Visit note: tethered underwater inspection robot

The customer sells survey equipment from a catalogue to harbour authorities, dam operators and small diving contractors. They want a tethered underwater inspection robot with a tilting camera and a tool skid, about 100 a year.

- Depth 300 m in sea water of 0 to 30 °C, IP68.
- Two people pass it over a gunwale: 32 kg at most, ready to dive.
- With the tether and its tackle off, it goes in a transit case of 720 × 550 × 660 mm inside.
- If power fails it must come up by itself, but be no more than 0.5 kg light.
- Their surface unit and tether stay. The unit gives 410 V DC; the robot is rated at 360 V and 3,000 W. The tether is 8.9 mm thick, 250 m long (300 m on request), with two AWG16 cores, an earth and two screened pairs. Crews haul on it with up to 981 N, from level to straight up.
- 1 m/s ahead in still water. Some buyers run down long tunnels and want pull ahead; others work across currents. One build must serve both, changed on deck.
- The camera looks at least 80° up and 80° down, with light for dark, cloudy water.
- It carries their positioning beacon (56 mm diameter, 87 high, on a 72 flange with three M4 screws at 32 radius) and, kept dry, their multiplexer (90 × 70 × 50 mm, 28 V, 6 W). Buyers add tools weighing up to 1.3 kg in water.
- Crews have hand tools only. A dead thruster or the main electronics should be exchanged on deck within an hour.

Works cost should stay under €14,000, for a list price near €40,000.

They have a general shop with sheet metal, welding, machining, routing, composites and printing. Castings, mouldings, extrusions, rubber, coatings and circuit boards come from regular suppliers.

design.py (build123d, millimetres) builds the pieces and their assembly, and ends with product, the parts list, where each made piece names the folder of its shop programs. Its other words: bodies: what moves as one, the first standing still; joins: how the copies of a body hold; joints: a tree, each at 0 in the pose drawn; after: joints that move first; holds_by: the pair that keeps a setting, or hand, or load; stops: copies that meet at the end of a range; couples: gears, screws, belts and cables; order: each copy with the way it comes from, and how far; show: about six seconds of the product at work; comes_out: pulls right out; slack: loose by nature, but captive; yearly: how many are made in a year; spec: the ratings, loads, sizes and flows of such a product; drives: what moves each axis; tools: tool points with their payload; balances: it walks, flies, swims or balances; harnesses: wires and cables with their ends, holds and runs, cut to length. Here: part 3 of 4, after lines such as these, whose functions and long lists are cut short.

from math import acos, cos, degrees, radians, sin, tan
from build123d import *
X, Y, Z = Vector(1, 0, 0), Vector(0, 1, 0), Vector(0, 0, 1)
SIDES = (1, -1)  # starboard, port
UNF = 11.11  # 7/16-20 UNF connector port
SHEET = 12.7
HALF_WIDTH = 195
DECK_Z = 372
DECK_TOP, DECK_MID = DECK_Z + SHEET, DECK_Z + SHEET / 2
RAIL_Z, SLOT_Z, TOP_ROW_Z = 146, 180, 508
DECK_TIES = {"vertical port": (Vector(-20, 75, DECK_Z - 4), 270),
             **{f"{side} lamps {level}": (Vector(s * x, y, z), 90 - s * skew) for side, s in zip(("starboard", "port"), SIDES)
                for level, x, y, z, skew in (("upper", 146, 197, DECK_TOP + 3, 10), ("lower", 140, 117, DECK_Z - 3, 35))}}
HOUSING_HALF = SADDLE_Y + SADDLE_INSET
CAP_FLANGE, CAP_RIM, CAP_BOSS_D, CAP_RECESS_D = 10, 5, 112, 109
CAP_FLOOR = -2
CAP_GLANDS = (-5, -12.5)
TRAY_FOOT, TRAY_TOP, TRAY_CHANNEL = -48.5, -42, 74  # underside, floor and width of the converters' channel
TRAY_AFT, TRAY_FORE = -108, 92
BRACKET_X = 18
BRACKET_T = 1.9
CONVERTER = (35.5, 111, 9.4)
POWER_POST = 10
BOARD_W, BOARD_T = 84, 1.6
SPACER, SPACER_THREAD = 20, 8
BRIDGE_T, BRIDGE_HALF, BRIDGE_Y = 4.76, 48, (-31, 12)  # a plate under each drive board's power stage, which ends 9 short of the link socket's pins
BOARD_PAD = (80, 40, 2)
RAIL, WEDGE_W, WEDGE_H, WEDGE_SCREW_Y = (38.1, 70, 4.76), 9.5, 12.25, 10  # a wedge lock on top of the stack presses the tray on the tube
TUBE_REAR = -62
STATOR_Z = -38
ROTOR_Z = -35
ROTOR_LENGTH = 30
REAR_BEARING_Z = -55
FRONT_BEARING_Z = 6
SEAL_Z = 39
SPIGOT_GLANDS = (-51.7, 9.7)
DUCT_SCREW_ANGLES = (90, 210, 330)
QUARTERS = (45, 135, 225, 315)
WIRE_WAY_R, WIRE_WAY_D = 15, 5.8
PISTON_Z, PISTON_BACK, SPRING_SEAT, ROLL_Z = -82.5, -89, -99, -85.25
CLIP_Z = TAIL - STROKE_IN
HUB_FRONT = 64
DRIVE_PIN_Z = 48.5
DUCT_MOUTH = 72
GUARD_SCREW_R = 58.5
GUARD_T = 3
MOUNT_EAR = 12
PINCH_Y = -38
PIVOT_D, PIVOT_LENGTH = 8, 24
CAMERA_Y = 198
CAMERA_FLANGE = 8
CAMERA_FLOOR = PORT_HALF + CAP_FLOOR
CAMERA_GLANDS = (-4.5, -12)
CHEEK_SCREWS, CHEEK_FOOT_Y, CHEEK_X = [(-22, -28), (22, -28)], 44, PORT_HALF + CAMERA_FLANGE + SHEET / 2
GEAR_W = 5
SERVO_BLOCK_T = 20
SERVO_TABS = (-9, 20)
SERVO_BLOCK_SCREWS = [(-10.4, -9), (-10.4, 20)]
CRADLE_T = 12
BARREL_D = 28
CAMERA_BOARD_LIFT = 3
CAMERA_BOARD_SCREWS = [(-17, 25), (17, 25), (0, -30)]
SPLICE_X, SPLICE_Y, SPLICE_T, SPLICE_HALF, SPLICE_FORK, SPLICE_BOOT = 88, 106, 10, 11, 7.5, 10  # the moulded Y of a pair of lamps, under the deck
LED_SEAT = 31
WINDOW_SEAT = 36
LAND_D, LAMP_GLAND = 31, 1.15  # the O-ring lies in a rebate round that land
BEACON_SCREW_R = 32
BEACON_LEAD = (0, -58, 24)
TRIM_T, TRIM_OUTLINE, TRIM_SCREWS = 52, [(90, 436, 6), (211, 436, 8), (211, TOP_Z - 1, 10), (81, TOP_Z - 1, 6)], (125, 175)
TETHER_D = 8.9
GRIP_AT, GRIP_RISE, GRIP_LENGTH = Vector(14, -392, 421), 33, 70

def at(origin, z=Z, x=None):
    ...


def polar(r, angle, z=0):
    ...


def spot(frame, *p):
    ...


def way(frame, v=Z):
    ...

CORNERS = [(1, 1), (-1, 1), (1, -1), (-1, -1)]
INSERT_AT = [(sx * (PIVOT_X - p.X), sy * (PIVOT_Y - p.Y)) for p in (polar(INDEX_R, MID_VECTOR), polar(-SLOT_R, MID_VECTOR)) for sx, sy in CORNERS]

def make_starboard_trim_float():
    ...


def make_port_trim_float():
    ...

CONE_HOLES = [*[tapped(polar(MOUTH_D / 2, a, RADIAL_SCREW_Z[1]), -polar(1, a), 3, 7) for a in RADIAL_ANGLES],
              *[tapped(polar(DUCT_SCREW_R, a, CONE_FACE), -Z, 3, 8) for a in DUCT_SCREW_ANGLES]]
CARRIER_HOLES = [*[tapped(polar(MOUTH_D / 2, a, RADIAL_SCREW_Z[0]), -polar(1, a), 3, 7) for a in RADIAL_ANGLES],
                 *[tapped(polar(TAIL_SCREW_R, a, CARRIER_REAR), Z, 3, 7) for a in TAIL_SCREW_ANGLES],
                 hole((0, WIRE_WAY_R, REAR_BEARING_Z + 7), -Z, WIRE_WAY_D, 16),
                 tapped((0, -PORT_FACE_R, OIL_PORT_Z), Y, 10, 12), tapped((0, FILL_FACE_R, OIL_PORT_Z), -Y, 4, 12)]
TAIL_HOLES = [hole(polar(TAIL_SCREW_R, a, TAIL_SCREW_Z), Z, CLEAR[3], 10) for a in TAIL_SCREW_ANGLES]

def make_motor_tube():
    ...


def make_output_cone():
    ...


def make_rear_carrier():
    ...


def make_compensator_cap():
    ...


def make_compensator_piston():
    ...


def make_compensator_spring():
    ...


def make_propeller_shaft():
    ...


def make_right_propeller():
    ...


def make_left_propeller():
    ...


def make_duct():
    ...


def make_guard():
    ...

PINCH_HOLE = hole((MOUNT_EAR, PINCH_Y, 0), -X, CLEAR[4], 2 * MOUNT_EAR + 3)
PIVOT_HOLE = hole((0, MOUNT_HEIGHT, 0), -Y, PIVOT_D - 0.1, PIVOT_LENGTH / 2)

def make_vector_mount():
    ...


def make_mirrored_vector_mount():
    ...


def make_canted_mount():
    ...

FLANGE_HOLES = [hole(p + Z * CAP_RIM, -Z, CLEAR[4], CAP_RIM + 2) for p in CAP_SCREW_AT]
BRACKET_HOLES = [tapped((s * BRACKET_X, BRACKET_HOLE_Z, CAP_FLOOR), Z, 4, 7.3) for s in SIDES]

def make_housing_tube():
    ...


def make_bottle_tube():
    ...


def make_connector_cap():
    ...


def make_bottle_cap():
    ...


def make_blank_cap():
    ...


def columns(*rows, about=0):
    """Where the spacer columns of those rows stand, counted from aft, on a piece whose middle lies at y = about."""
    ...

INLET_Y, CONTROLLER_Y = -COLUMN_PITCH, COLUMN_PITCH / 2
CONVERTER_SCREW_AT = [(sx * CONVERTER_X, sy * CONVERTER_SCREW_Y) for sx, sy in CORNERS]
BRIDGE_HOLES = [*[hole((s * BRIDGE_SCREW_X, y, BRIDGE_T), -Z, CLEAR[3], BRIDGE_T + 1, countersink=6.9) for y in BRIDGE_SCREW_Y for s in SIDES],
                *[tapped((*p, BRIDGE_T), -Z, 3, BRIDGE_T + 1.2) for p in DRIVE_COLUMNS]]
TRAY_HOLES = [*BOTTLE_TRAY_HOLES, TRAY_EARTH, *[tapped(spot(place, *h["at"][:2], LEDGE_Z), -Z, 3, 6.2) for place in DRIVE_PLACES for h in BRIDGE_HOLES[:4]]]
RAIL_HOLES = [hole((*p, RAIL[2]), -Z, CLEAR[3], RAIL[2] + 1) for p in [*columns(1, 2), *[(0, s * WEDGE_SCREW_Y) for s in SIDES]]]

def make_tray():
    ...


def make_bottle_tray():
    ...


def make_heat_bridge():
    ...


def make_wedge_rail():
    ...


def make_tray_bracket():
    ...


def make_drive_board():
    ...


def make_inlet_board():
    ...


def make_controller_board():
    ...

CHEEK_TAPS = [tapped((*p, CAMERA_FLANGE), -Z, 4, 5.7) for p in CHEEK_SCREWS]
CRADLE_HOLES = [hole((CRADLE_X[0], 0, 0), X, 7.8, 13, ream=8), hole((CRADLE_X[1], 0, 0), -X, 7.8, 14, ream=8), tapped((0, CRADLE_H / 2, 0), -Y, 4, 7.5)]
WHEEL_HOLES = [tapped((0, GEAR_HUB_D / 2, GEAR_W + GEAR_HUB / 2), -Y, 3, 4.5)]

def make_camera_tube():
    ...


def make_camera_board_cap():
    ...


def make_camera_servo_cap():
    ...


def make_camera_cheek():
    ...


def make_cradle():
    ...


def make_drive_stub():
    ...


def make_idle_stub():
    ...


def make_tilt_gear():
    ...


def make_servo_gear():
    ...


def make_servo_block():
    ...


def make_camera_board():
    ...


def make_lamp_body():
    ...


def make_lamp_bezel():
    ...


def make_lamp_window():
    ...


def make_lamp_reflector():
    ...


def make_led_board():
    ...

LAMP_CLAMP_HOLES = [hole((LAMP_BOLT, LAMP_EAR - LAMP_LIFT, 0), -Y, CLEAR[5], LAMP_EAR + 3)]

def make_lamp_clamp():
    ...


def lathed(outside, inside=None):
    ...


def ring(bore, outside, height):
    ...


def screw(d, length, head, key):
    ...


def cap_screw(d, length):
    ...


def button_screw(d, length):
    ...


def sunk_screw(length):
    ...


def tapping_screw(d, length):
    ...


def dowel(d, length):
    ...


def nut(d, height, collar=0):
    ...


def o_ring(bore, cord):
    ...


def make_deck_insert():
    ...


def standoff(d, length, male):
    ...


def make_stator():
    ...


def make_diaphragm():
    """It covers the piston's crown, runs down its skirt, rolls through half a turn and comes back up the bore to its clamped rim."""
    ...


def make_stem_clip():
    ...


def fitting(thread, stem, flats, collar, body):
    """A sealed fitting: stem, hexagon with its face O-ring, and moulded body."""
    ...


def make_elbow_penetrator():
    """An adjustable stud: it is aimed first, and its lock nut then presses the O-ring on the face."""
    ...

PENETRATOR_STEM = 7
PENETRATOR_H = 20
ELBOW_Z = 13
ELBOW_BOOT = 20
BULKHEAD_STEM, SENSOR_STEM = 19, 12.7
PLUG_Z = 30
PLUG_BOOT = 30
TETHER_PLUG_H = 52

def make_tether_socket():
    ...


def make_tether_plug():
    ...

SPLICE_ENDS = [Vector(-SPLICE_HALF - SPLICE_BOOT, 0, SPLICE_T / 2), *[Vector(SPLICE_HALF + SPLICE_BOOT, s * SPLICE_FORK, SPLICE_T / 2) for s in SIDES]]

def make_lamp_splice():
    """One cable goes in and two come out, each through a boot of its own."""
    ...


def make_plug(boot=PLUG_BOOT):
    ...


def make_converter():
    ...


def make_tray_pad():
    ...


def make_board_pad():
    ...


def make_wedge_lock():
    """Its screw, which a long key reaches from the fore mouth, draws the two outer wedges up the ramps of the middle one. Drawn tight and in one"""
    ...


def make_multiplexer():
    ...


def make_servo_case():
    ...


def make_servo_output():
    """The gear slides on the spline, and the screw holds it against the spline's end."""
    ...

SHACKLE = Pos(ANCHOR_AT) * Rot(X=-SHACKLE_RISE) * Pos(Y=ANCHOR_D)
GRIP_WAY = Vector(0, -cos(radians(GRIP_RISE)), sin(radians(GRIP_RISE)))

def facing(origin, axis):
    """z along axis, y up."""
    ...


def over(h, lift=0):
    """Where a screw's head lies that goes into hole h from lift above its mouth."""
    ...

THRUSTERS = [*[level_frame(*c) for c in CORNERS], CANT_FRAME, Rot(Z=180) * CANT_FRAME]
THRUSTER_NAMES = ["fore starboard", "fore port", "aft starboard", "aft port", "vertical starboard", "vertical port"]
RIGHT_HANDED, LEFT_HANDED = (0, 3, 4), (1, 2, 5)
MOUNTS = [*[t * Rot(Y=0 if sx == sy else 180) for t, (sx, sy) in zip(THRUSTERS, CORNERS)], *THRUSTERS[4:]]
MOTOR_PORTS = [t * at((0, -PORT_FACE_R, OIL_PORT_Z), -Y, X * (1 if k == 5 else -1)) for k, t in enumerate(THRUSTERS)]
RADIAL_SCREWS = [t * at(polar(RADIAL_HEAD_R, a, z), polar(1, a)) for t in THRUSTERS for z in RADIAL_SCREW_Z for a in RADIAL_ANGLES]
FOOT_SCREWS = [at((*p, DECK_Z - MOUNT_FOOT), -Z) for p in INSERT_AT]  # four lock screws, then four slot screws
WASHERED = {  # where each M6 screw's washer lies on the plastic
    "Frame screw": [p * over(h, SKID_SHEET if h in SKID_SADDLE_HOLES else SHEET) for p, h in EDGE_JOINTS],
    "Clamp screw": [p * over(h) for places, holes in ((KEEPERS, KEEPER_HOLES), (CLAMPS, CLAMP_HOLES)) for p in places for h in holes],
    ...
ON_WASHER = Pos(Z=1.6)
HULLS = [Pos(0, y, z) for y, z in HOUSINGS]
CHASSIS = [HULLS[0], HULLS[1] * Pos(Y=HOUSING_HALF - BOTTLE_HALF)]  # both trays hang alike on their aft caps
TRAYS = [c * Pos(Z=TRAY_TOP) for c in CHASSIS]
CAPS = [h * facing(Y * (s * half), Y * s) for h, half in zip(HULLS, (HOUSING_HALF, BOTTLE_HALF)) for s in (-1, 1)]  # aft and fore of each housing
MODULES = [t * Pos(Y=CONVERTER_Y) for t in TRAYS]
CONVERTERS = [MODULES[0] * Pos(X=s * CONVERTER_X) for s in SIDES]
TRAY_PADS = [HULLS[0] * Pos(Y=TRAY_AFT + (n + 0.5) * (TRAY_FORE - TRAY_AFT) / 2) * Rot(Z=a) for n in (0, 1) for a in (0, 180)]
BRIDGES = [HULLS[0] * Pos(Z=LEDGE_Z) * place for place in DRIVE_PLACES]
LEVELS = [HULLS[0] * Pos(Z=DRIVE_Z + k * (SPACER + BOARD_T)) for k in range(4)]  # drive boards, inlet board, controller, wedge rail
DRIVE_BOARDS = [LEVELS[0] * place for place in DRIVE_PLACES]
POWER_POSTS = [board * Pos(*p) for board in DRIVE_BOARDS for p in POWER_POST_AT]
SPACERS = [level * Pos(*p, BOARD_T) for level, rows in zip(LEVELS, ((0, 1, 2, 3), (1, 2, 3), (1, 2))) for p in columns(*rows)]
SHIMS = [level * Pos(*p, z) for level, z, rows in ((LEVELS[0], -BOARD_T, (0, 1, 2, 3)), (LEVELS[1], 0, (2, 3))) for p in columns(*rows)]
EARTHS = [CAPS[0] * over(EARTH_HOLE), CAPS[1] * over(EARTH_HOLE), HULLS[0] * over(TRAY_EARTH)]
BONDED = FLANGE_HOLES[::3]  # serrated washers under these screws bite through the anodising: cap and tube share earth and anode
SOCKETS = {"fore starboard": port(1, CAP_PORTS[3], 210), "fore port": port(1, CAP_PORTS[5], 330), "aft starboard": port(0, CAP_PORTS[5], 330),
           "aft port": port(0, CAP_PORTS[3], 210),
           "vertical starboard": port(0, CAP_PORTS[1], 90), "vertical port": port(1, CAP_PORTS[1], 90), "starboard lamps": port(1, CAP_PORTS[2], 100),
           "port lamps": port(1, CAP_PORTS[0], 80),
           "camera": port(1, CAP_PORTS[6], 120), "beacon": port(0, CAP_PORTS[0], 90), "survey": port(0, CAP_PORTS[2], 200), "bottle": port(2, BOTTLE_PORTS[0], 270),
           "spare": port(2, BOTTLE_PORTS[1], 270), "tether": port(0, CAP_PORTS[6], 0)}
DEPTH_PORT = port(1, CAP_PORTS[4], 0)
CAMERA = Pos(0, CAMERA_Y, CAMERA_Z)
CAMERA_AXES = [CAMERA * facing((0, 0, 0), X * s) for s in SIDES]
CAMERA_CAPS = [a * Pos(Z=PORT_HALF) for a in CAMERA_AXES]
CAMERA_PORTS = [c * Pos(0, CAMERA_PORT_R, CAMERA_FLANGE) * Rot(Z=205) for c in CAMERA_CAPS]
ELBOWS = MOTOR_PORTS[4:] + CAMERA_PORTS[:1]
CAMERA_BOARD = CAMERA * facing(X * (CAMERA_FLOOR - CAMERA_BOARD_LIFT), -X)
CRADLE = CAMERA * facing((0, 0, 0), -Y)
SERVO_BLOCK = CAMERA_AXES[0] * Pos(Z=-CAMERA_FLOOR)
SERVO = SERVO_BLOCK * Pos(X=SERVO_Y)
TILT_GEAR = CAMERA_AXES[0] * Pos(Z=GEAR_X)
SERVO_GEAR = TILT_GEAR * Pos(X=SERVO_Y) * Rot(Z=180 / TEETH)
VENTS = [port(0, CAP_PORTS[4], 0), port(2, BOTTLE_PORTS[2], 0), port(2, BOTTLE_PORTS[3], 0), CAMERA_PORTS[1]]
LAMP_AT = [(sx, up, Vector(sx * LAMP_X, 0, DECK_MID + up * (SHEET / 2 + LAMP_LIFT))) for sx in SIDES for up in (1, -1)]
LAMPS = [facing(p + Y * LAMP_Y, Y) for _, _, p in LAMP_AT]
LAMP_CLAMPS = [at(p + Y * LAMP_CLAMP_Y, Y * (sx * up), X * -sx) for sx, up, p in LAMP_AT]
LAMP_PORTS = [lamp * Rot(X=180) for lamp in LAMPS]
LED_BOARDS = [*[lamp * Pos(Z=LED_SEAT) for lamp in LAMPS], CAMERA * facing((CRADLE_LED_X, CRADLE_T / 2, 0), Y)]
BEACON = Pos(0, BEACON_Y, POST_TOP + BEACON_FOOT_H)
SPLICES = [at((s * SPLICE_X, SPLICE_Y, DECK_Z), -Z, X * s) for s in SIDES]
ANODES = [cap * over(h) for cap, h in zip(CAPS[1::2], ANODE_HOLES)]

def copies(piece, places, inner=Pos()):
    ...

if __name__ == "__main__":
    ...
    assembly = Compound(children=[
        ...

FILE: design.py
        *copies(cap_screw(4, 16), [BEACON * Pos(polar(BEACON_SCREW_R, a, 6)) for a in DUCT_SCREW_ANGLES]),  # Beacon screw
        facing(X * (HALF_WIDTH + TRIM_T), -X) * make_starboard_trim_float(),  # Starboard trim float-1
        facing(X * -(HALF_WIDTH + TRIM_T), X) * make_port_trim_float(),  # Port trim float-1
        *copies(ring(6, 12, -20), [at((s * HALF_WIDTH, y, TOP_ROW_Z), X * -s) for s in SIDES for y in TRIM_SCREWS]),  # Trim insert
        *copies(button_screw(6, 25), WASHERED["Trim screw"], ON_WASHER),  # Trim screw

        *copies(make_motor_tube(), THRUSTERS),  # Motor tube
        *copies(make_stator(), THRUSTERS, Pos(Z=STATOR_Z)),  # Stator
        *copies(ring(10, 26, ROTOR_LENGTH), THRUSTERS, Pos(Z=ROTOR_Z)),  # Rotor
        *copies(make_propeller_shaft(), THRUSTERS),  # Propeller shaft
        *copies(ring(8, 12.5, 7), [t * Pos(Z=z) for t in THRUSTERS for z in (REAR_BEARING_Z, FRONT_BEARING_Z)]),  # Shaft bearing inner
        *copies(ring(13, 22, 7), [t * Pos(Z=z) for t in THRUSTERS for z in (REAR_BEARING_Z, FRONT_BEARING_Z)]),  # Shaft bearing outer
        *copies(make_output_cone(), THRUSTERS),  # Output cone
        *copies(make_rear_carrier(), THRUSTERS),  # Rear carrier
        *copies(o_ring(44, 2), [t * Pos(Z=z) for t in THRUSTERS for z in SPIGOT_GLANDS]),  # Motor O-ring
        *copies(sunk_screw(8), RADIAL_SCREWS),  # Tube screw
        *copies(lathed([(18.2, 0), (18.2, 5)], [(15, 0), (15, 3.5), (11, 3.5), (10.5, 0.8), (7.7, 1.2), (7.7, 2), (9, 5)]), THRUSTERS, Pos(Z=SEAL_Z)),  # Shaft seal
        *copies(make_diaphragm(), THRUSTERS),  # Diaphragm
        *copies(make_compensator_piston(), THRUSTERS),  # Compensator piston
        *copies(make_compensator_spring(), THRUSTERS, Pos(Z=SPRING_SEAT)),  # Compensator spring
        *copies(make_compensator_cap(), THRUSTERS),  # Compensator cap
        *copies(make_stem_clip(), THRUSTERS, Pos(Z=CLIP_Z - 0.75)),  # Stem clip
        *copies(cap_screw(3, 14), [t * over(h) for t in THRUSTERS for h in TAIL_HOLES]),  # Tail screw
        *copies(button_screw(4, 8), THRUSTERS, over(CARRIER_HOLES[-1])),  # Fill screw
        *copies(make_duct(), THRUSTERS),  # Duct
        *copies(cap_screw(3, 10), [t * over(h, 3) for t in THRUSTERS for h in CONE_HOLES[3:]]),  # Duct screw
        *copies(dowel(3, 16), THRUSTERS, at((-8, 0, DRIVE_PIN_Z), X)),  # Drive pin
        *copies(make_right_propeller(), [THRUSTERS[k] for k in RIGHT_HANDED]),  # Right propeller
        *copies(make_left_propeller(), [THRUSTERS[k] for k in LEFT_HANDED]),  # Left propeller
        *copies(ring(6.4, 12, 1.6), THRUSTERS, Pos(Z=HUB_FRONT)),  # Propeller washer
        *copies(nut(6, 5.2, 1.8), THRUSTERS, Pos(Z=HUB_FRONT + 1.6)),  # Propeller nut
        *copies(make_guard(), THRUSTERS[:2], Pos(Z=DUCT_MOUTH)),  # Bow guard
        *copies(make_guard(), THRUSTERS[2:], Pos(Z=DUCT_MOUTH)),  # Guard
        *copies(tapping_screw(2.9, 13), [t * Pos(polar(GUARD_SCREW_R, a, DUCT_MOUTH + GUARD_T)) for t in THRUSTERS for a in QUARTERS]),  # Guard screw
        *copies(make_vector_mount(), [MOUNTS[0], MOUNTS[3]]),  # Vector mount
        *copies(make_mirrored_vector_mount(), MOUNTS[1:3]),  # Mirrored vector mount
        *copies(make_canted_mount(), MOUNTS[4:]),  # Canted mount
        *copies(cap_screw(4, 30), MOUNTS, over(PINCH_HOLE)),  # Pinch screw
        *copies(nut(4, 3.2, 1.8), MOUNTS, at((-MOUNT_EAR, PINCH_Y, 0), -X, Z)),  # Pinch nut
        *copies(dowel(PIVOT_D, PIVOT_LENGTH), MOUNTS[:4], over(PIVOT_HOLE, -PIVOT_LENGTH / 2)),  # Pivot pin
        *copies(make_deck_insert(), [Pos(*p, DECK_TOP) for p in INSERT_AT]),  # Deck insert
        *copies(ring(5.3, 15, 1.2), FOOT_SCREWS),  # Foot washer
        *copies(cap_screw(5, 25), FOOT_SCREWS[:4], Pos(Z=1.2)),  # Lock screw
        *copies(cap_screw(5, 25), FOOT_SCREWS[4:], Pos(Z=1.2)),  # Slot screw
        *copies(button_screw(6, 30), WASHERED["Fork screw"], ON_WASHER),  # Fork screw
        *copies(fitting(10, PENETRATOR_STEM, 13, 6, [(12, 6), (12, 12), (9.5, PENETRATOR_H)]), MOTOR_PORTS[:4] + LAMP_PORTS),  # Penetrator
        *copies(make_elbow_penetrator(), ELBOWS),  # Elbow penetrator
        *copies(nut(10, 5), ELBOWS),  # Elbow lock nut

        HULLS[0] * facing((0, 0, 0), Y) * make_housing_tube(),  # Housing tube-1
        HULLS[1] * facing((0, 0, 0), Y) * make_bottle_tube(),  # Bottle tube-1
        *copies(make_connector_cap(), CAPS[:2]),  # Connector cap
        CAPS[2] * make_bottle_cap(),  # Bottle cap-1
        CAPS[3] * make_blank_cap(),  # Blank cap-1
        *copies(o_ring(113.9, 3.53), [c * Pos(Z=z) for c in CAPS for z in CAP_GLANDS]),  # Cap O-ring
        *copies(cap_screw(4, 12), [c * over(h, 0.5 if h in BONDED else 0) for c in CAPS for h in FLANGE_HOLES]),  # Cap screw
        *copies(ring(4.3, 8, 0.5), [c * over(h) for c in CAPS for h in BONDED]),  # Bonding washer
        *copies(ring(4.5, 18, 10), ANODES),  # Anode
        *copies(cap_screw(4, 16), ANODES, Pos(Z=10)),  # Anode screw
        *copies(fitting(UNF, BULKHEAD_STEM, 19, 6, [(15.5, 6), (15.5, 19.4), (14.3, 20)]), list(SOCKETS.values())[:-1]),  # Bulkhead connector
        SOCKETS["tether"] * make_tether_socket(),  # Tether socket-1
        *copies(nut(UNF, 5), SOCKETS.values(), at(Z * (CAP_FLOOR - CAP_FLANGE), -Z)),  # Bulkhead nut
        *copies(make_plug(), list(SOCKETS.values())[:12]),  # Lead plug
        SOCKETS["spare"] * make_plug(62),  # Dummy plug-1
        SOCKETS["tether"] * make_tether_plug(),  # Tether plug-1
        *copies(screw(UNF, 9, [(UNF, 0), (19, 0), (19, 4), (17, 5)], 5), VENTS),  # Vacuum plug
        DEPTH_PORT * fitting(UNF, SENSOR_STEM, 17, 8, [(15, 8), (15, 15), (13, 16)]),  # Depth sensor-1
        *copies(ring(4.3, 8, 1.5), EARTHS),  # Earth lock washer
        *copies(button_screw(4, 8), EARTHS, Pos(Z=1.5)),  # Earth stud
        HULLS[0] * make_tray(),  # Tray-1
        CHASSIS[1] * make_bottle_tray(),  # Bottle tray-1
        *copies(make_tray_pad(), TRAY_PADS),  # Tray pad
        *copies(make_tray_bracket(), [t * Pos(s * BRACKET_X, -HOUSING_HALF - CAP_FLOOR) for t in TRAYS for s in SIDES]),  # Tray bracket
        *copies(button_screw(4, 8), [c * over(h, BRACKET_T) for c in CAPS[::2] for h in BRACKET_HOLES]),  # Bracket screw
        *copies(button_screw(4, 8), [c * over(h, BRACKET_T) for c in CHASSIS for h in TRAY_HOLES[:2]]),  # Tray screw
        *copies(make_converter(), CONVERTERS),  # Converter
        MODULES[1] * make_multiplexer(),  # Survey multiplexer-1
        *copies(cap_screw(3, 16), [m * Pos(*p, CONVERTER[2]) for m in MODULES for p in CONVERTER_SCREW_AT]),  # Module screw
        *copies(standoff(4, POWER_POST, 6), POWER_POSTS, Pos(Z=-POWER_POST)),  # Power post
        *copies(make_heat_bridge(), BRIDGES),  # Heat bridge
        *copies(sunk_screw(10), [b * over(h, -0.1) for b in BRIDGES for h in BRIDGE_HOLES[:4]]),  # Bridge screw
        *copies(make_board_pad(), BRIDGES, Pos(0, BRIDGE_Y[0] + BOARD_PAD[1] / 2, BRIDGE_T)),  # Board pad
        *copies(ring(3.2, 6, BOARD_T), SHIMS),  # Board shim
        *copies(make_drive_board(), DRIVE_BOARDS),  # Drive board
        *copies(ring(4.3, 8, 0.8), POWER_POSTS, Pos(Z=BOARD_T)),  # Power washer
        *copies(button_screw(4, 8), POWER_POSTS, Pos(Z=BOARD_T + 0.8)),  # Power screw
        *copies(standoff(3, SPACER, SPACER_THREAD), SPACERS),  # Board spacer
        LEVELS[1] * Pos(Y=INLET_Y) * make_inlet_board(),  # Inlet board-1
        LEVELS[2] * Pos(Y=CONTROLLER_Y) * make_controller_board(),  # Controller board-1
        *copies(cap_screw(3, 8), [LEVELS[k] * Pos(*p, BOARD_T) for k, row in ((1, 0), (2, 3)) for p in columns(row)]),  # Stack screw
        LEVELS[3] * make_wedge_rail(),  # Wedge rail-1
        LEVELS[3] * Pos(Z=RAIL[2]) * make_wedge_lock(),  # Wedge lock-1
        *copies(cap_screw(3, 8), [LEVELS[3] * at(Y * (s * WEDGE_SCREW_Y), -Z) for s in SIDES]),  # Wedge screw
        *copies(cap_screw(3, 10), [LEVELS[3] * over(h) for h in RAIL_HOLES[:4]]),  # Rail screw

        CAMERA_AXES[0] * make_camera_tube(),  # Camera tube-1
        CAMERA_CAPS[0] * make_camera_board_cap(),  # Camera board cap-1
        CAMERA_CAPS[1] * make_camera_servo_cap(),  # Camera servo cap-1
        *copies(o_ring(84, 3.5), [c * Pos(Z=z) for c in CAMERA_CAPS for z in CAMERA_GLANDS]),  # Camera O-ring
        *copies(make_camera_cheek(), CAMERA_CAPS, Pos(Z=CAMERA_FLANGE)),  # Camera cheek
        *copies(ring(4.3, 9, 0.8), [c * over(h, SHEET) for c in CAMERA_CAPS for h in CHEEK_TAPS]),  # Cheek washer
        *copies(button_screw(4, 18), [c * over(h, SHEET + 0.8) for c in CAMERA_CAPS for h in CHEEK_TAPS]),  # Cheek screw
        *copies(button_screw(5, 25), [at((sx * CHEEK_X, CAMERA_Y + sy * CHEEK_FOOT_Y, DECK_Z), -Z) for sx, sy in CORNERS]),  # Camera screw
        *copies(ring(8, 10.6, 5), CAMERA_AXES, Pos(Z=CAMERA_FLOOR)),  # Tilt bearing inner
        *copies(ring(11, 16, 5), CAMERA_AXES, Pos(Z=CAMERA_FLOOR)),  # Tilt bearing outer
        CRADLE * make_cradle(),  # Cradle-1
        CAMERA_AXES[0] * make_idle_stub(),  # Idle stub-1
        CAMERA_AXES[1] * make_drive_stub(),  # Drive stub-1
        CAMERA * facing((0, 0, 0), Y) * lathed([(BARREL_D - 1, -10), (BARREL_D, -9.5), (BARREL_D, CRADLE_T / 2), (30, CRADLE_T / 2), (30, 39), (25, 39), (22, 36), (0, 38, -32)]),  # Camera-1
        CRADLE * over(CRADLE_HOLES[2]) * screw(4, 5, [(4, 0)], 2),  # Camera set screw-1
        TILT_GEAR * make_tilt_gear(),  # Tilt gear-1
        TILT_GEAR * over(WHEEL_HOLES[0]) * screw(3, 3, [(3, 0)], 1.5),  # Gear set screw-1
        SERVO_BLOCK * make_servo_block(),  # Servo block-1
        *copies(cap_screw(3, 25), [SERVO_BLOCK * Pos(*p, SERVO_BLOCK_T) for p in SERVO_BLOCK_SCREWS]),  # Block screw
        SERVO * make_servo_case(),  # Servo case-1
        SERVO * make_servo_output(),  # Servo output-1
        *copies(tapping_screw(2.2, 9.5), [SERVO * Pos(0, z, SERVO_BLOCK_T + 1.5) for z in SERVO_TABS]),  # Servo screw
        SERVO_GEAR * make_servo_gear(),  # Servo gear-1
        SERVO_GEAR * Pos(Z=GEAR_W) * button_screw(3, 6),  # Spline screw-1
        CAMERA_BOARD * make_camera_board(),  # Camera board-1
        *copies(ring(3.2, 6, CAMERA_BOARD_LIFT), [CAMERA_BOARD * Pos(*p, -CAMERA_BOARD_LIFT) for p in CAMERA_BOARD_SCREWS]),  # Nylon spacer
        *copies(cap_screw(3, 10), [CAMERA_BOARD * Pos(*p, BOARD_T) for p in CAMERA_BOARD_SCREWS]),  # Board screw

        *copies(make_lamp_body(), LAMPS),  # Lamp body
        *copies(make_led_board(), LED_BOARDS),  # LED board
        *copies(make_lamp_reflector(), LAMPS, Pos(Z=LED_SEAT + BOARD_T)),  # Lamp reflector
        *copies(make_lamp_window(), LAMPS, Pos(Z=WINDOW_SEAT)),  # Lamp window
        *copies(o_ring(LAND_D, 1.5), LAMPS, Pos(Z=WINDOW_SEAT - LAMP_GLAND / 2)),  # Lamp O-ring
        *copies(make_lamp_bezel(), LAMPS),  # Lamp bezel
        *copies(make_lamp_clamp(), LAMP_CLAMPS),  # Lamp clamp
        *copies(cap_screw(5, 65), LAMP_CLAMPS[1::2], over(LAMP_CLAMP_HOLES[0])),  # Lamp bolt
        *copies(nut(5, 4.7, 1.5), LAMP_CLAMPS[::2], at(Vector(LAMP_CLAMP_HOLES[0]["at"]), Y, Z)),  # Lamp nut
        *copies(make_lamp_splice(), SPLICES),  # Lamp splice
        *copies(button_screw(4, 30), SPLICES, Pos(SPLICE_HALF / 2, 0, SPLICE_T)),  # Splice screw
        *copies(nut(4, 3.2, 1.8), SPLICES, at((SPLICE_HALF / 2, 0, -SHEET), -Z)),  # Splice nut
    ])


# ---- Wiring
# 360 V, 6.7 A (9.8 A peak): tether -> inlet board (10 A fuse, filter) -> two converters. The stop button at the surface opens this rail, and so does a leak to earth.
# The surface unit sends 410 V down two AWG16 cores (28.6 ohm a km of tether), and the converters regulate from 200 to 420 V. With both rails at 40 A they take
# 2360 W, and get 364 V over the standard 250 m and 352 V over 300 m (2750 W at the surface); a peak of 3180 W leaves them 326 V.
# Earth: tether -> aft cap -> tube and tray -> fore cap. The 28 V return is bonded to the tray.
# 28 V, 2 x 40 A (54 A peak): each converter -> two posts -> one drive board -> three 15 A slow fuses and sensorless drivers -> thruster leads, 12.5 A each.
# Each driver limits its motor to 25 A; the controller allows that for two seconds, and to one motor of a board at a time.
# 28 V, 1.8 A, 3 A slow fuse: drive board 1 -> controller, which sets each driver's direction by a serial word and its speed by PWM.
# The PWM lines are pulled low, so that the thrusters stop when the controller or its link fails.
# 28 V, each behind a fast plug-in fuse of its own: logic 0.5 A, survey bottle 1 A, beacon 0.5 A, camera board 1 A, lamp converter 2 A.
# 22 V dimmed: two pairs of 0.3 A lamps behind 1 A each, and the cradle's of 0.1 A behind 0.25 A. 3.3 V: processor, depth sensor and leak probe.
# The camera board makes 12 V for the camera, 6.5 V for the tilt servo and its potentiometer, and 3.3 V for the compass.
# The tether's data and video pairs are isolated from all of these. Beacon and bottle have a data bus of their own.

def socket_of(name, part="connector"):
    return "Tether socket-1" if (name, part) == ("tether", "connector") else f"Bulkhead {part}-{list(SOCKETS).index(name) + 1}"


def plug_of(name):
    return "Tether plug-1" if name == "tether" else f"Lead plug-{list(SOCKETS).index(name) + 1}"


def penetrator_of(k):
    return f"Penetrator-{k + 1}" if k < 4 else f"Elbow penetrator-{k - 3}"


def end(copy, by, frame, place, out, row=X, **more):
    return {"on": copy, "by": by, "at": spot(frame, *place), "out": way(frame, out), "row": way(frame, row), **more}


def header(board, ref):
    return {"board": board, "ref": ref, "keyed": f"label {ref}"}


def tail_plug(board, ref):
    """A board plug that is put on its leads after their connector has been screwed into the cap."""
    return {**header(board, ref), "fitted_in_place": True}


def plug(name):
    place, out = ((0, 0, TETHER_PLUG_H), Z) if name == "tether" else ((PLUG_BOOT, 0, PLUG_Z), X)
    return end(socket_of(name), "mould", SOCKETS[name], place, out, Y, drawn=plug_of(name))


def tails(name, pitch):
    """The leads that come with a bulkhead connector."""
    return {**end(socket_of(name), "lead", SOCKETS[name], (0, 0, -BULKHEAD_STEM), -Z, pitch=pitch), "row": X}


def wet_side(copy, frame):  # a lead is moulded to its penetrator and plug before either is fitted, but is laid when it is plugged in
    return end(copy, "mould", frame, *(((ELBOW_BOOT, 0, ELBOW_Z), X) if "Elbow" in copy else ((0, 0, PENETRATOR_H), Z)), Y)


def dry_side(copy, frame, pitch, by="lead"):
    return end(copy, by, frame, (0, 0, -PENETRATOR_STEM), -Z, pitch=pitch)


def earth_lug(n, out):
    return {**end(f"Earth stud-{n}", "ring M4", EARTHS[n - 1], (0, 0, 0), X, Z), "out": out}


def deck_tie(name):
    place, heading = DECK_TIES[name]
    return {"tie": "Deck-1", "at": place, "along": polar(1, heading)}


def wires(nets, size, a="a", b="b", first=1):
    return [[net, f"{a}.{first + k}", f"{b}.{k + 1}", f"{size} {colour}", amps] for k, (net, colour, amps) in enumerate(nets) if net]


def cable(kind, d, nets):
    return {"kind": kind, "d": d, "from": "a", "to": "b", "cores": [[net, str(k), str(k), colour, amps] for k, (net, colour, amps) in enumerate(nets, 1)]}


def harness(name, after, a, b, run, **more):
    return {"name": name, "after": after, "ends": {"a": a, "b": b, **more.pop("ends", {})}, "runs": [run, *more.pop("runs", [])], **more}


def phases(n):
    return [(f"{phase}{n}", colour, 12.5) for phase, colour in zip("ABC", ("black", "white", "red"))]


def pair(plus, minus, amps):
    return [(plus, "red", amps), (minus, "black", amps)]


def hull(*points):
    return [spot(HULLS[0], *p) for p in points]


def coil(length, x, z, r, start, sweep, y0, y1):
    """Slack that lies in a turn about (x, z) behind a cap, so that the cap stands off while its leads are plugged in."""
    turn = [polar(r, start + sweep * k / 4, y0 + (y1 - y0) * k / 4) for k in range(5)]
    return [length, *hull(*[(x + p.X, p.Z, z + p.Y) for p in turn])]


def signal(name, colours):
    return [(name + pole, colour, 0.05) for pole, colour in zip("+-", colours)]


DATA, BUS = (signal(name, ("violet", "white")) for name in ("DATA", "BUS"))
VIDEO, PICTURE, SURVEY_VIDEO = (signal(name, ("yellow", "blue")) for name in ("VIDEO", "PICTURE", "SURVEY_VIDEO"))
TILT = ("TILT", "orange", 0.01)
CAMERA_NETS = [("CAMERA", "red", 0.15), ("COMPASS_SDA", "white", 0.01), ("GND", "black", 0.3), ("COMPASS_SCL", "violet", 0.01), ("SPOT", "brown", 0.1), TILT, *PICTURE]
BEACON_NETS, SURVEY_NETS = pair("BEACON", "GND", 0.1) + BUS, pair("SURVEY", "GND", 0.5) + BUS + SURVEY_VIDEO
INSTRUMENT_NETS = [(f"INSTRUMENT_{net}", colour, amps) for net, colour, amps in pair("SUPPLY", "GND", 0.25) + DATA + VIDEO]
LAMP_NETS, TETHER_NETS, LINK_NETS = pair("LAMP", "GND", 0.3), pair("TETHER+", "HV-", 6.7), [*DATA, ("SCREEN", "grey", 0.01), *VIDEO]
CHANNELS = [(2, 3), (2, 1), (1, 1), (1, 3), (1, 2), (2, 2)]  # drive board and channel of each thruster
CONTROLLER, AFT_WIRED, FORE_WIRED = "Controller board-1", "Stack screw-4", "Housing tube-1"

def thruster_wiring(k):
    name, (board, channel) = THRUSTER_NAMES[k], CHANNELS[k]
    nets, holds = phases(channel), {}
    if k < 4:
        sx, sy = CORNERS[k]
        run = [155, [sx * 108, sy * 168, 178], [sx * 148, sy * 163, 204]]
        inside = coil(125, sx * 29, -1, 18, 90 - sx * 220, -sx * 260, 112, 114) if sy > 0 else coil(92, sx * 32, -6, 13, 90 - sx * 235, -sx * 240, -112, -114)
    elif k == 4:
        run, inside = [275, [4, -156, 340], [14, -98, 380], [16, -84, 440], [40, -52, 471]], [108, *hull((12, -112, -8), (16, -113, 10), (22, -108, 30), (12, -106, 42))]
    else:
        run = [150, [-4, 160, 345], "tie", 320, [-20, -50, 364], [-16, -88, 400], [-16, -84, 440], [-40, -52, 471]]
        inside = [125, *hull((8, 109, -8), (12, 102, 10), (0, 100, 20), (-10, 103, 10), (-1, 107, 4), (6, 112, 16), (3, 114, 30))]
    if name in DECK_TIES:
        holds = {"tie": deck_tie(name)}
    return [harness(f"{name} windings", f"@{name} carrier", end(f"Stator-{k + 1}", "lead", THRUSTERS[k], (0, WIRE_WAY_R, STATOR_Z - 3), -Z, pitch=2.4),
                    dry_side(penetrator_of(k), MOTOR_PORTS[k], 2.5, "solder"), ["a", 58, spot(THRUSTERS[k], 0, WIRE_WAY_R, TUBE_REAR), "b"],
                    wires=wires(nets, "AWG14 PTFE")),
            harness(f"{name} lead", plug_of(name), plug(name), wet_side(penetrator_of(k), MOTOR_PORTS[k]), ["a", *run, "b"], holds=holds,
                    cables=[cable(f"3xAWG14 {'green' if k < 2 else 'black'} PUR cable", 7.5, nets)]),
            harness(f"{name} phases", "Power screw-4" if board == 1 else FORE_WIRED, {**tail_plug(f"Drive board-{board}", f"J{channel + 2}"), "mm2": 2.1},
                    tails(name, 2.5), {"via": ["a", *inside, "b"], "cover": "ties"}, wires=wires(nets, "AWG14 PTFE"))]


def power_wiring(n):
    """Converter n, and its drive board's link to the controller, which runs up the side of the stack."""
    s = SIDES[n - 1]
    link = [*[("LINK>+28V" if n == 1 else None, "red", 0.9)] * 2, *[("GND", "black", 0.9)] * 2,
            *[(f"PWM{k}" + (f">PWM{k + 3}" if n == 2 else ""), "white", 0.01) for k in (1, 2, 3)], ("STROBE", "grey", 0.01), ("SCK", "blue", 0.01),
            ("FAULT", "yellow", 0.01)]
    return [harness(f"converter {n} input", AFT_WIRED, header("Inlet board-1", f"J{n + 1}"),
                    end(f"Converter-{n}", "lead", CONVERTERS[n - 1], (0, -CONVERTER[1] / 2, 6.5), -Y, pitch=2.5),
                    ["a", 60, *hull((s * 14, -102, -10), (s * 14, -101, -24)), "b"], wires=wires(pair("HV+", "HV-", 3.35), "AWG16 PTFE 600 V")),
            harness(f"drive link {n}", AFT_WIRED, header(f"Drive board-{n}", "J2"), header(CONTROLLER, f"J{n}"), ["a", 62, "b"], wires=wires(link, "AWG26 PTFE"))]


def lamp_wiring(k):
    s, name = SIDES[k], ("starboard lamps", "port lamps")[k]
    upper, lower = (wet_side(f"Penetrator-{n + 5}", LAMP_PORTS[n]) for n in (2 * k, 2 * k + 1))
    stem, *forks = (end(f"Lamp splice-{k + 1}", "mould", SPLICES[k], tip, X if tip.X > 0 else -X, Y) for tip in SPLICE_ENDS)
    aft, fore = forks[::s]
    return [harness(f"{name} lead", plug_of(name), plug(name), stem, ["a", 132, [s * 42, 150, 325], [s * 44, 114, 358], "b"],
                    cables=[cable("2x0.5 PUR cable", 4.8, pair("LAMP", "GND", 0.6))]),
            *[harness(f"{name} {level} branch", plug_of(name), fork, lamp, ["a", *run, "b"], holds={"tie": deck_tie(f"{name} {level}")},
                      cables=[cable("2x0.5 PUR cable", 4.8, LAMP_NETS)])
              for level, fork, lamp, run in (("upper", fore, upper, [106, [s * 134, 135, 367], [s * 141, 168, 385], "tie", 53]),
                                             ("lower", aft, lower, [39, "tie", 134, [s * 156, 170, 353]]))],
            harness(f"{name} feed", FORE_WIRED, tail_plug(CONTROLLER, f"J{k + 7}"), tails(name, 1.2),
                    {"via": ["a", *coil(125, s * 30, 9, 16, 90 + s * 60, s * 300, 102, 108), "b"], "cover": "twisted"},
                    wires=wires(pair(f"LAMPS{k + 1}>LAMP", "GND", 0.6), "AWG26 PTFE")),
            *[harness(f"lamp {n + 1} tails", f"Penetrator-{n + 5}", dry_side(f"Penetrator-{n + 5}", LAMP_PORTS[n], 1.2), tail_plug(f"LED board-{n + 1}", "J1"),
                      ["a", 60, *[spot(LAMPS[n], polar(6, 120 * i, 12 + 2 * i)) for i in range(4)], "b"], wires=wires(LAMP_NETS, "AWG28 silicone"))
              for n in (2 * k, 2 * k + 1)]]


HARNESSES = [
    harness("tether", "Tether plug-1", {**plug("tether"), "keyed": "shell 22 with guide pin"}, {"by": "open", "at": GRIP_AT + GRIP_WAY * 480, "out": -GRIP_WAY},
            ["a", 355, [4, -274, 243], [8, -312, 266], [12, -334, 303], [14, -344, 355], "grip", 445, "b"],
            holds={"grip": {"by": "Tether grip-1", "at": GRIP_AT + GRIP_WAY * (GRIP_LENGTH / 2), "along": GRIP_WAY}},
            cables=[cable("near-neutral tether cable 600 V, 2xAWG16, earth and two screened twisted pairs, aramid braid, foamed PUR jacket", TETHER_D,
                          [*TETHER_NETS, ("PE", "green-yellow 0.75 mm2", 0), *[(net, f"{colour} 0.14 mm2", amps) for net, colour, amps in LINK_NETS]])]),
    harness("tether tails", AFT_WIRED, tails("tether", 1.4), tail_plug("Inlet board-1", "J1"), {"via": ["a", 50, "b"], "cover": "sleeve"},
            ends={"c": tail_plug(CONTROLLER, "J3"), "earth": {**earth_lug(1, -Z), "after": "Earth stud-1"}},
            runs=[{"via": ["a", 105, *hull((6, -100, 20), (28, -70, 25)), "c"], "cover": "sleeve"}, ["a", 50, *hull((-8, -110, 6)), "earth"]],
            wires=[*wires(TETHER_NETS, "AWG16 PTFE 600 V"), ["PE", "a.3", "earth.1", "AWG16 PTFE green-yellow"], *wires(LINK_NETS, "AWG26 PTFE", b="c", first=4)]),
    harness("fore cap earth", FORE_WIRED, earth_lug(3, -X), earth_lug(2, -Z), ["a", 125, *hull((14, 100, -33), (14, 118, -22), (17, 124, -4)), "b"],
            wires=[["PE", "a.1", "b.1", "AWG16 PTFE green-yellow"]]),
    *[h for n in (1, 2) for h in power_wiring(n)],
    *[h for k in range(6) for h in thruster_wiring(k)],
    *[h for k in range(2) for h in lamp_wiring(k)],
    *[harness(f"{name} feed", after, tail_plug(CONTROLLER, ref), tails(name, 1.2), {"via": ["a", *run, "b"], "cover": "twisted"}, wires=wires(nets, "AWG26 PTFE"))
      for name, after, ref, nets, run in (("survey", AFT_WIRED, "J4", SURVEY_NETS, [90]), ("beacon", AFT_WIRED, "J5", BEACON_NETS, [100, *hull((16, -80, 33))]),
                                          ("camera", FORE_WIRED, "J6", CAMERA_NETS, coil(125, -12, 30, 13, 20, 250, 102, 108)))],
    harness("depth sensor", FORE_WIRED, tail_plug(CONTROLLER, "J9"), end("Depth sensor-1", "lead", DEPTH_PORT, (0, 0, -SENSOR_STEM), -Z, pitch=1.2),
            {"via": ["a", *coil(125, 0, 0, 49, 160, 90, 99, 108), "b"], "cover": "twisted"},
            wires=wires([*pair("+3V3", "GND", 0.01), ("SDA", "white", 0.01), ("SCL", "violet", 0.01)], "AWG26 PTFE")),
    harness("leak probe", AFT_WIRED, header(CONTROLLER, "J10"), {"by": "open", "at": spot(HULLS[0], -4, TRAY_FORE + 2, -56), "out": -X},
            {"via": ["a", 90, *hull((-49, 78, 10), (-48, 90, -18), (-41, TRAY_FORE + 2, -32)), "tape", 26, "b"], "cover": "twisted"},
            holds={"tape": {"by": "tape", "on": "Tray-1", "at": spot(HULLS[0], -26, TRAY_FORE + 1.3, TRAY_TOP - 3), "along": X}},
            wires=wires(pair("LEAK", "GND", 0.01), "AWG26 PTFE")),
    harness("survey lead", plug_of("bottle"), plug("survey"), plug("bottle"),
            ["a", 388, [-85, -185, 228], [-92, -220, 190], [-100, -265, 135], [-110, -305, 66], [-89, -310, 19], [-50, -300, 14], "b"],
            cables=[cable("6x0.5 screened twisted pair PUR cable", 7.2, SURVEY_NETS)]),
    *[harness(f"multiplexer {name} tails", "Tray screw-4", tails(name, 1.2),
              end("Survey multiplexer-1", "JST GH 6", MODULES[1], (x, -30, 38), -Y, fitted_in_place=True, keyed=f"label {name}"),
              {"via": ["a", 60, "b"], "cover": "twisted"}, wires=wires(nets, "AWG26 PTFE"))
      for name, x, nets in (("bottle", -20, SURVEY_NETS), ("spare", 20, INSTRUMENT_NETS))],
    harness("beacon lead", plug_of("beacon"), plug("beacon"), end("Beacon-1", "mould", BEACON, BEACON_LEAD, -Y),
            ["a", 110, [42, -166, 345], "tie", 275, [30, -104, 372], [0, -88, 400], [0, -86, 455], [0, -50, 520], "b"],
            holds={"tie": {"tie": "Deck-1", "at": [50, -140, DECK_Z - 4], "along": Y}},  # round the bar between two windows
            cables=[cable("4x0.25 twisted pair PUR cable", 5.5, BEACON_NETS)]),
    harness("camera lead", plug_of("camera"), plug("camera"), wet_side("Elbow penetrator-3", CAMERA_PORTS[0]),
            ["a", 268, [27, 164, 295], [36, 134, 345], [42, 126, 385], [62, 128, 424], [80, 138, 438], "b"],
            cables=[cable("8x0.14 PUR cable, four screened twisted pairs", 6.3, CAMERA_NETS)]),
    harness("camera tails", "Board screw-3", dry_side("Elbow penetrator-3", CAMERA_PORTS[0], 1), tail_plug("Camera board-1", "J1"),
            ["a", 60, spot(CAMERA, 44, 6, 27), spot(CAMERA, 41, 22, 18), "b"], wires=wires(CAMERA_NETS, "AWG28 silicone")),
    harness("cradle loop", "@cradle", header("Camera board-1", "J3"), end("Camera-1", "lead", CAMERA, (0, -10, 0), -Y, pitch=1),
            ["a", 75, spot(CAMERA, 12, -32, 0), "b"], ends={"c": header("LED board-5", "J1")},
            runs=[["a", 58, spot(CAMERA, 28, -26, 0), "c"]],
            wires=wires(pair("+12V", "GND", 0.13) + PICTURE, "AWG30 silicone") + wires(pair("LAMP", "GND", 0.1), "AWG30 silicone", b="c", first=5)),
    harness("servo lead", "@cradle", header("Camera board-1", "J2"), end("Servo case-1", "lead", SERVO, (-6, 5.5, 24), -X, Y, pitch=1),
            {"via": ["a", 132, *[spot(CAMERA, *p) for p in ((26, 12, -36), (38, -10, -36), (36, -30, -26))], "tape", 52, "b"], "cover": "bonded"},
            holds={"tape": {"by": "tape", "on": "Camera tube-1", "at": spot(CAMERA, 0, -42, -12), "along": -X}},
            wires=wires([*pair("+6V5", "GND", 0.3)[::-1], TILT], "AWG28 silicone"))]


# ---- The product

def some(name, *numbers):
    return [f"{name}-{n}" for n in numbers]


def span(name, first, last):
    return some(name, *range(first, last + 1))


def share(name, k, each):
    """The copies that belong to unit k, counted from 0."""
    return span(name, k * each + 1, (k + 1) * each)


def put(names, side=None, travel=40):
    step = {"put": [names] if isinstance(names, str) else names}
    return step if side is None else {**step, "from": side, "travel": travel}


def driven(name, places, numbers, travel=45):
    return [put(f"{name}-{n}", way(places[n - 1]), travel) for n in numbers]


def bolted(name, first, last):
    before = sum(len(WASHERED[other]) for other in list(WASHERED)[:list(WASHERED).index(name)])
    return [put(copy, way(WASHERED[name][n - 1]), 50) for n in range(first, last + 1) for copy in (f"Frame washer-{before + n}", f"{name}-{n}")]


def group(name, steps, side, travel):
    return [{"group": name, "steps": steps}, put("@" + name, side, travel)]


def rings(names, side):
    return [put(name, side, 25) for name in names]


def bearing(kind, n):
    return [f"{kind} bearing inner-{n}", f"{kind} bearing outer-{n}"]


def propeller_of(k):
    return f"Right propeller-{RIGHT_HANDED.index(k) + 1}" if k in RIGHT_HANDED else f"Left propeller-{LEFT_HANDED.index(k) + 1}"


def mount_of(k):
    return ["Vector mount-1", *some("Mirrored vector mount", 1, 2), "Vector mount-2", *some("Canted mount", 1, 2)][k]


def guard_of(k):
    return f"Bow guard-{k + 1}" if k < 2 else f"Guard-{k - 1}"


def spinning(k):
    return [*[f"{name}-{k + 1}" for name in ("Propeller shaft", "Rotor", "Drive pin", "Propeller washer", "Propeller nut")], propeller_of(k),
            *share("Shaft bearing inner", k, 2)]


def pod(k):
    single = ("Motor tube", "Stator", "Output cone", "Rear carrier", "Shaft seal", "Diaphragm", "Compensator piston", "Compensator spring", "Compensator cap",
              "Stem clip", "Fill screw", "Duct", "Pinch screw", "Pinch nut", "Pivot pin", "Penetrator")
    several = {"Shaft bearing outer": 2, "Motor O-ring": 2, "Tube screw": 6, "Tail screw": 3, "Duct screw": 3, "Guard screw": 4}
    return [mount_of(k), *[f"{name}-{k + 1}" for name in single], guard_of(k), *[copy for name, each in several.items() for copy in share(name, k, each)]]


def elbow(n):
    return [f"Elbow penetrator-{n}", f"Elbow lock nut-{n}"]


# A 4.5 mm fork under the stem clip holds the piston back while the motor takes 55 ml of oil under vacuum, and is pulled out once the fill screw is in.
def thruster_steps(k):
    n, t, name = k + 1, THRUSTERS[k], THRUSTER_NAMES[k]
    nose, tail, across = way(t), way(t, -Z), way(MOUNTS[k], X)
    return [put(f"Motor tube-{n}"), put(f"Stator-{n}", nose, 70),
            *group(f"{name} carrier", [put(f"Rear carrier-{n}"), *rings([f"Motor O-ring-{2 * n - 1}"], nose),
                                       put(penetrator_of(k) if k < 4 else elbow(k - 3), way(t, -Y), 20)], tail, 25),
            *driven("Tube screw", RADIAL_SCREWS, range(6 * k + 1, 6 * k + 4), 15),
            *group(f"{name} rotor", [put(f"Propeller shaft-{n}"), put(f"Rotor-{n}", nose, 120), put(bearing("Shaft", 2 * n - 1), tail, 15),
                                     put(bearing("Shaft", 2 * n), nose, 80)], nose, 85),
            *group(f"{name} cone", [put(f"Output cone-{n}"), *rings([f"Motor O-ring-{2 * n}"], tail), put(f"Shaft seal-{n}", nose, 15)], nose, 80),
            *driven("Tube screw", RADIAL_SCREWS, range(6 * k + 4, 6 * k + 7), 15),
            put(f"Diaphragm-{n}", tail, 25),
            *group(f"{name} compensator", [put(f"Compensator cap-{n}"), put(f"Compensator spring-{n}", nose, 25), put(f"Compensator piston-{n}", nose, 30),
                                           put(f"Stem clip-{n}", way(t, X), 12)], tail, 25),
            put(share("Tail screw", k, 3), tail, 30), put(f"Fill screw-{n}", way(t, Y), 15),
            put(mount_of(k), nose, 95), put(f"Pinch screw-{n}", across), put(f"Pinch nut-{n}", -across, 30),
            put(f"Drive pin-{n}", way(t, X), 30), put(f"Duct-{n}", nose, 70), put(share("Duct screw", k, 3), nose, 60),
            put(propeller_of(k), nose), put(f"Propeller washer-{n}", nose, 20), put(f"Propeller nut-{n}", nose, 20),
            put(guard_of(k), nose, 20), put(share("Guard screw", k, 4), nose, 20)]


def cap_steps(k, cap, sockets, fittings):
    out = way(CAPS[k])
    anode = [put(f"Anode-{k // 2 + 1}", out, 20), put(f"Anode screw-{k // 2 + 1}", out, 25)] if k % 2 else []
    connectors = [step for name in sockets for step in (put(socket_of(name), out, 30), put(socket_of(name, "nut"), -out, 30))]
    return [put(cap), *rings(share("Cap O-ring", k, 2), -out), *connectors, *[put(name, out, 30) for name in fittings], *anode]


def earthed(n):
    return [put(f"Earth {part}-{n}", way(EARTHS[n - 1])) for part in ("lock washer", "stud")]


def tray_steps(k, tray, modules):
    return [put(tray), put(modules, Z, 30), put(share("Module screw", k, 4), Z, 60)]


def hanging(k, name, steps):
    """The aft cap, with its brackets, is offered up to the loaded tray."""
    return [*group(name, [*steps, put(share("Tray bracket", k, 2), Y), put(share("Bracket screw", k, 2), Y, 30)], -Y, 45), put(share("Tray screw", k, 2), Z, 20)]


def closing(k, name, steps):
    screwed = lambda cap: [put(share("Bonding washer", cap, 2), way(CAPS[cap]), 30), put(share("Cap screw", cap, 6), way(CAPS[cap]), 30)]
    return [put(("Housing tube-1", "Bottle tube-1")[k], Y, 270), *screwed(2 * k), *group(name, steps, Y, 45), *screwed(2 * k + 1)]


def lamp_steps(n):
    return [put(f"Lamp body-{n}"), put(f"Penetrator-{n + 4}", -Y, 20), put(f"LED board-{n}", Y, 20), put(f"Lamp reflector-{n}", Y, 20),
            *rings([f"Lamp O-ring-{n}"], Y), put(f"Lamp window-{n}", Y, 20), put(f"Lamp bezel-{n}", Y, 25), put(f"Lamp clamp-{n}", -Y, 50)]


POWER_STAGE = [put(span("Power post", 1, 4), Z, 20), put(some("Heat bridge", 1, 2), Z, 20), put(span("Bridge screw", 1, 8), Z, 20), put(some("Board pad", 1, 2), Z, 20),
               put(span("Board shim", 1, 8), Z, 20), put(some("Drive board", 1, 2), Z, 30), put(span("Power washer", 1, 4), Z, 20), put(span("Power screw", 1, 4), Z, 20)]
STACK = [put(span("Board spacer", 1, 8), Z, 20), put("Inlet board-1", Z, 30), put(some("Stack screw", 1, 2), Z, 30), put(span("Board shim", 9, 12), Z, 20),
         put(span("Board spacer", 9, 14), Z, 20), put("Controller board-1", Z, 30), put(some("Stack screw", 3, 4), Z, 20), put(span("Board spacer", 15, 18), Z, 20),
         *group("wedge", [put("Wedge rail-1"), put("Wedge lock-1", Z, 20), put(some("Wedge screw", 1, 2), -Z, 20)], Z, 20), put(span("Rail screw", 1, 4), Z, 20)]
AFT_SOCKETS = ("tether", "aft starboard", "aft port", "vertical starboard", "beacon", "survey")
FORE_SOCKETS = ("camera", "fore starboard", "fore port", "vertical port", "starboard lamps", "port lamps")
# The tube slides on with the wedge lock slack; it is tightened before the fore cap's leads are plugged in.
ELECTRONICS = [*tray_steps(0, "Tray-1", some("Converter", 1, 2)), put(span("Tray pad", 1, 4), -Z, 20), *POWER_STAGE,
               *hanging(0, "aft cap", [*cap_steps(0, "Connector cap-1", AFT_SOCKETS, ["Vacuum plug-1"]), *earthed(1)]), *STACK, *earthed(3),
               *closing(0, "fore cap", [*cap_steps(1, "Connector cap-2", FORE_SOCKETS, ["Depth sensor-1"]), *earthed(2)])]
BOTTLE = [*tray_steps(1, "Bottle tray-1", "Survey multiplexer-1"),
          *hanging(1, "bottle cap", cap_steps(2, "Bottle cap-1", ("bottle", "spare"), some("Vacuum plug", 2, 3))),
          *closing(1, "blank cap", cap_steps(3, "Blank cap-1", (), ()))]
CAMERA_STEPS = [
    put("Camera board cap-1"), *rings(some("Camera O-ring", 1, 2), -X), put(elbow(3), X, 20), put(bearing("Tilt", 1), -X, 30),
    put(span("Nylon spacer", 1, 3), -X, 30), put("Camera board-1", -X, 30), put(span("Board screw", 1, 3), -X, 30),
    *group("cradle", [put("Cradle-1"), put("Idle stub-1", X, 15), put("Drive stub-1", -X, 15), put("Tilt gear-1", -X, 55), put("Gear set screw-1", Z, 20),
                      put("Camera-1", Y, 25), put("Camera set screw-1", Z, 15), put("LED board-5", Y, 45)], -X, 40),
    *group("servo cap", [put("Camera servo cap-1"), *rings(some("Camera O-ring", 3, 4), X), put(bearing("Tilt", 2), X, 30), put("Servo block-1", X, 30),
                         put(some("Block screw", 1, 2), X),
                         put(["Servo case-1", "Servo output-1"], X), put(some("Servo screw", 1, 2), X, 20), put("Servo gear-1", X, 15), put("Spline screw-1", X, 15),
                         put("Camera tube-1", X, 45)], -X, 140),
    put("Vacuum plug-4", -X, 20),
    *[put(names, X * s, 25) for k, s in enumerate(SIDES) for names in (f"Camera cheek-{k + 1}", share("Cheek washer", k, 2), share("Cheek screw", k, 2))]]
DECK_STEPS = [
    put("Deck-1"), put(span("Barrel nut", 1, 8), Z, 20), put(span("Deck insert", 1, 8), Z, 20),
    *group("camera", CAMERA_STEPS, Z, 30), put(span("Camera screw", 1, 4), -Z),
    put(span("Float post", 1, 5), Z, 130), *bolted("Post screw", 1, 5),
    *group("anchor", [put("Anchor yoke-1"), put("Anchor pin-1", X, 55), put("Yoke pin-1", X, 20), put("Yoke pin-2", -X, 20)], -Z, 20), *bolted("Anchor bolt", 1, 6),
    put(some("Lamp splice", 1, 2), -Z, 20), put(some("Splice screw", 1, 2), -Z), put(some("Splice nut", 1, 2), Z, 20),
    *[step for n in (1, 2, 3, 4) for step in group(f"lamp {n}", lamp_steps(n), Z * LAMP_AT[n - 1][1], 30)], put(some("Lamp bolt", 1, 2), -Z, 75),
    put(some("Lamp nut", 1, 2), Z, 30),
    *[step for k in range(4) for step in (*group(f"{THRUSTER_NAMES[k]} thruster", [*thruster_steps(k), put(f"Pivot pin-{k + 1}", Z, 20)], -Z, 60),
                                          {"put": some("Foot washer", k + 1, k + 5), "path": [Z * -3, way(THRUSTERS[k], Z * -40)]},
                                          put([f"Lock screw-{k + 1}", f"Slot screw-{k + 1}"], -Z, 27))]]
SKID_STEPS = [
    put(some("Skid saddle", 1, 2)), put([*span("Barrel nut", 17, 20), *span("Barrel nut", 25, 28)], Y, 20), *group("survey bottle", BOTTLE, Z, 90),
    put(some("Housing clamp", 1, 2), Z, 90), *bolted("Clamp screw", 5, 8), put("Skid plate-1", X, 20), put("Skid tie-1", -Z, 30), put("Skid plate-2", -X, 20),
    *bolted("Frame screw", 17, 20), *bolted("Tie screw", 1, 2),
    put("Ballast bar-5", -X, 20), put("Ballast bar-6", X, 20), *bolted("Ballast screw", 9, 12)]
ORDER = [
    put(some("Saddle", 1, 2)), put([*span("Barrel nut", 9, 16), *span("Barrel nut", 21, 24)], Y, 20),
    *[step for n in (1, 2, 3, 4) for step in (*group(f"strut {n}", [put(f"Strut-{n}"), put(f"Strut nut-{n}", -Z), put(f"Strut nut-{n + 4}", Z)], Z, 40),
                                              {"put": [f"Strut lock nut-{n}"], "path": [Z * -9, Y * 20]})],
    *group("deck", DECK_STEPS, Z, 180), put(span("Strut lock nut", 5, 8), Z, 20),
    *[step for k, (s, side) in enumerate(zip(SIDES, ("Starboard", "Port"))) for step in group(f"{side} side", [
        put(f"{side} trim float-1"), put(share("Trim insert", k, 2), X * -s, 25), put(f"Side plate-{k + 1}", X * -s, 20),
        *bolted("Trim screw", 2 * k + 1, 2 * k + 2),
        put(some("Ballast bar", k + 1, k + 3), X * -s, 20), *bolted("Ballast screw", 2 * k + 1, 2 * k + 2), *bolted("Ballast screw", 2 * k + 5, 2 * k + 6)],
                                                                                              X * s, 40)],
    *bolted("Frame screw", 1, 16),
    *[step for k, s in zip((4, 5), SIDES) for step in (*group(f"{THRUSTER_NAMES[k]} thruster", thruster_steps(k), way(THRUSTERS[k], -Z), 220),
                                                       *bolted("Fork screw", 2 * k - 7, 2 * k - 6))],
    *group("electronics housing", ELECTRONICS, -Z, 180), put(some("Housing keeper", 1, 2), -Z, 80), *bolted("Clamp screw", 1, 4),
    *group("skid", SKID_STEPS, -Z, 60), *[step for k, s in enumerate(SIDES)
                                          for step in (*bolted("Skid bolt", 2 * k + 1, 2 * k + 2),
                                                       {"put": share("Skid nut", k, 2), "path": [X * (-20 * s), Z * -50, Y * -360]})],
    *group("shackle", [put("Shackle-1"), {"put": ["Tether grip-1"], "in_place": "threaded"}], way(SHACKLE, -Y), 40),
    put("Shackle bolt-1", way(SHACKLE), 48), put("Shackle nut-1", way(SHACKLE, -Z), 20),
    *group("float", [put("Float-1"), put(["Aft skin-1", "Fore skin-1"], Z, 150), put(some("Corner plate", 1, 2), Z),
                     put(some("Intake liner", 1, 2), Z, 50)], Z, 160),
    put(span("Float washer", 1, 4), Z, 50), put(span("Float screw", 1, 4), Z, 60), put("Beacon foot-1", Z, 50), put("Foot screw-1", Z, 60), put("Beacon-1", Z),
    put(span("Beacon screw", 1, 3), Z, 100),
    *[{"put": [plug_of(name)], "path": [Y * -14, Z * -70, Y * -200]} for name in ("beacon", "survey")],
    *driven("Lead plug", list(SOCKETS.values()), (7, 8, 9, 6, 1, 2, 5, 3, 4, 12), 16),
    put("Dummy plug-1", -Y, 20), put("Tether plug-1", -Y, 14)]

BLACK, LIME, ANODISED = "#1c1d21 plastic", "#8fe032 plastic", "#17181b anodised"
MADE = {
    ("HDPE", BLACK): ["Deck", "Side plate", "Saddle", "Skid saddle", "Housing keeper", "Housing clamp", "Skid plate", "Camera cheek"],
    ("acetal (POM)", BLACK): ["Skid tie", "Float post", "Beacon foot", "Compensator piston", "Compensator cap", "Vector mount", "Mirrored vector mount",
                              "Canted mount", "Lamp clamp", "Servo gear"],
    ("aluminium 6061-T6", ANODISED): ["Motor tube", "Output cone", "Rear carrier", "Housing tube", "Connector cap", "Bottle cap", "Blank cap", "Camera board cap",
                                      "Camera servo cap", "Cradle", "Lamp body", "Lamp bezel", "Bottle tube", "Anchor yoke"],
    ("aluminium 6061-T6", "aluminium"): ["Lamp reflector", "Heat bridge", "Wedge rail", "Bottle tray"],
    ("aluminium 6063-T6", "aluminium"): ["Tray"],
    ("aluminium 5052-H32", "aluminium"): ["Tray bracket"],
    ("stainless steel 316", "stainless steel"): ["Strut", "Ballast bar", "Propeller shaft", "Drive stub", "Idle stub"],
    ("stainless steel 304", "stainless steel"): ["Compensator spring"],
    ("brass C360", "brass"): ["Tilt gear"],
    ("foam", BLACK): ["Float", "Starboard trim float", "Port trim float"],  # rigid closed-cell polyurethane of 300 kg/m3
    ("ASA", LIME): ["Aft skin", "Fore skin", "Corner plate"],
    ("ASA", BLACK): ["Intake liner", "Servo block"],
    ("PA6-GF30", BLACK): ["Duct", "Right propeller", "Left propeller", "Guard"],
    ("acrylic", "clear"): ["Camera tube", "Lamp window"],
    ("FR4", "green plastic"): ["Drive board", "Inlet board", "Controller board", "Camera board"],
    ("FR4", "white plastic"): ["LED board"]}
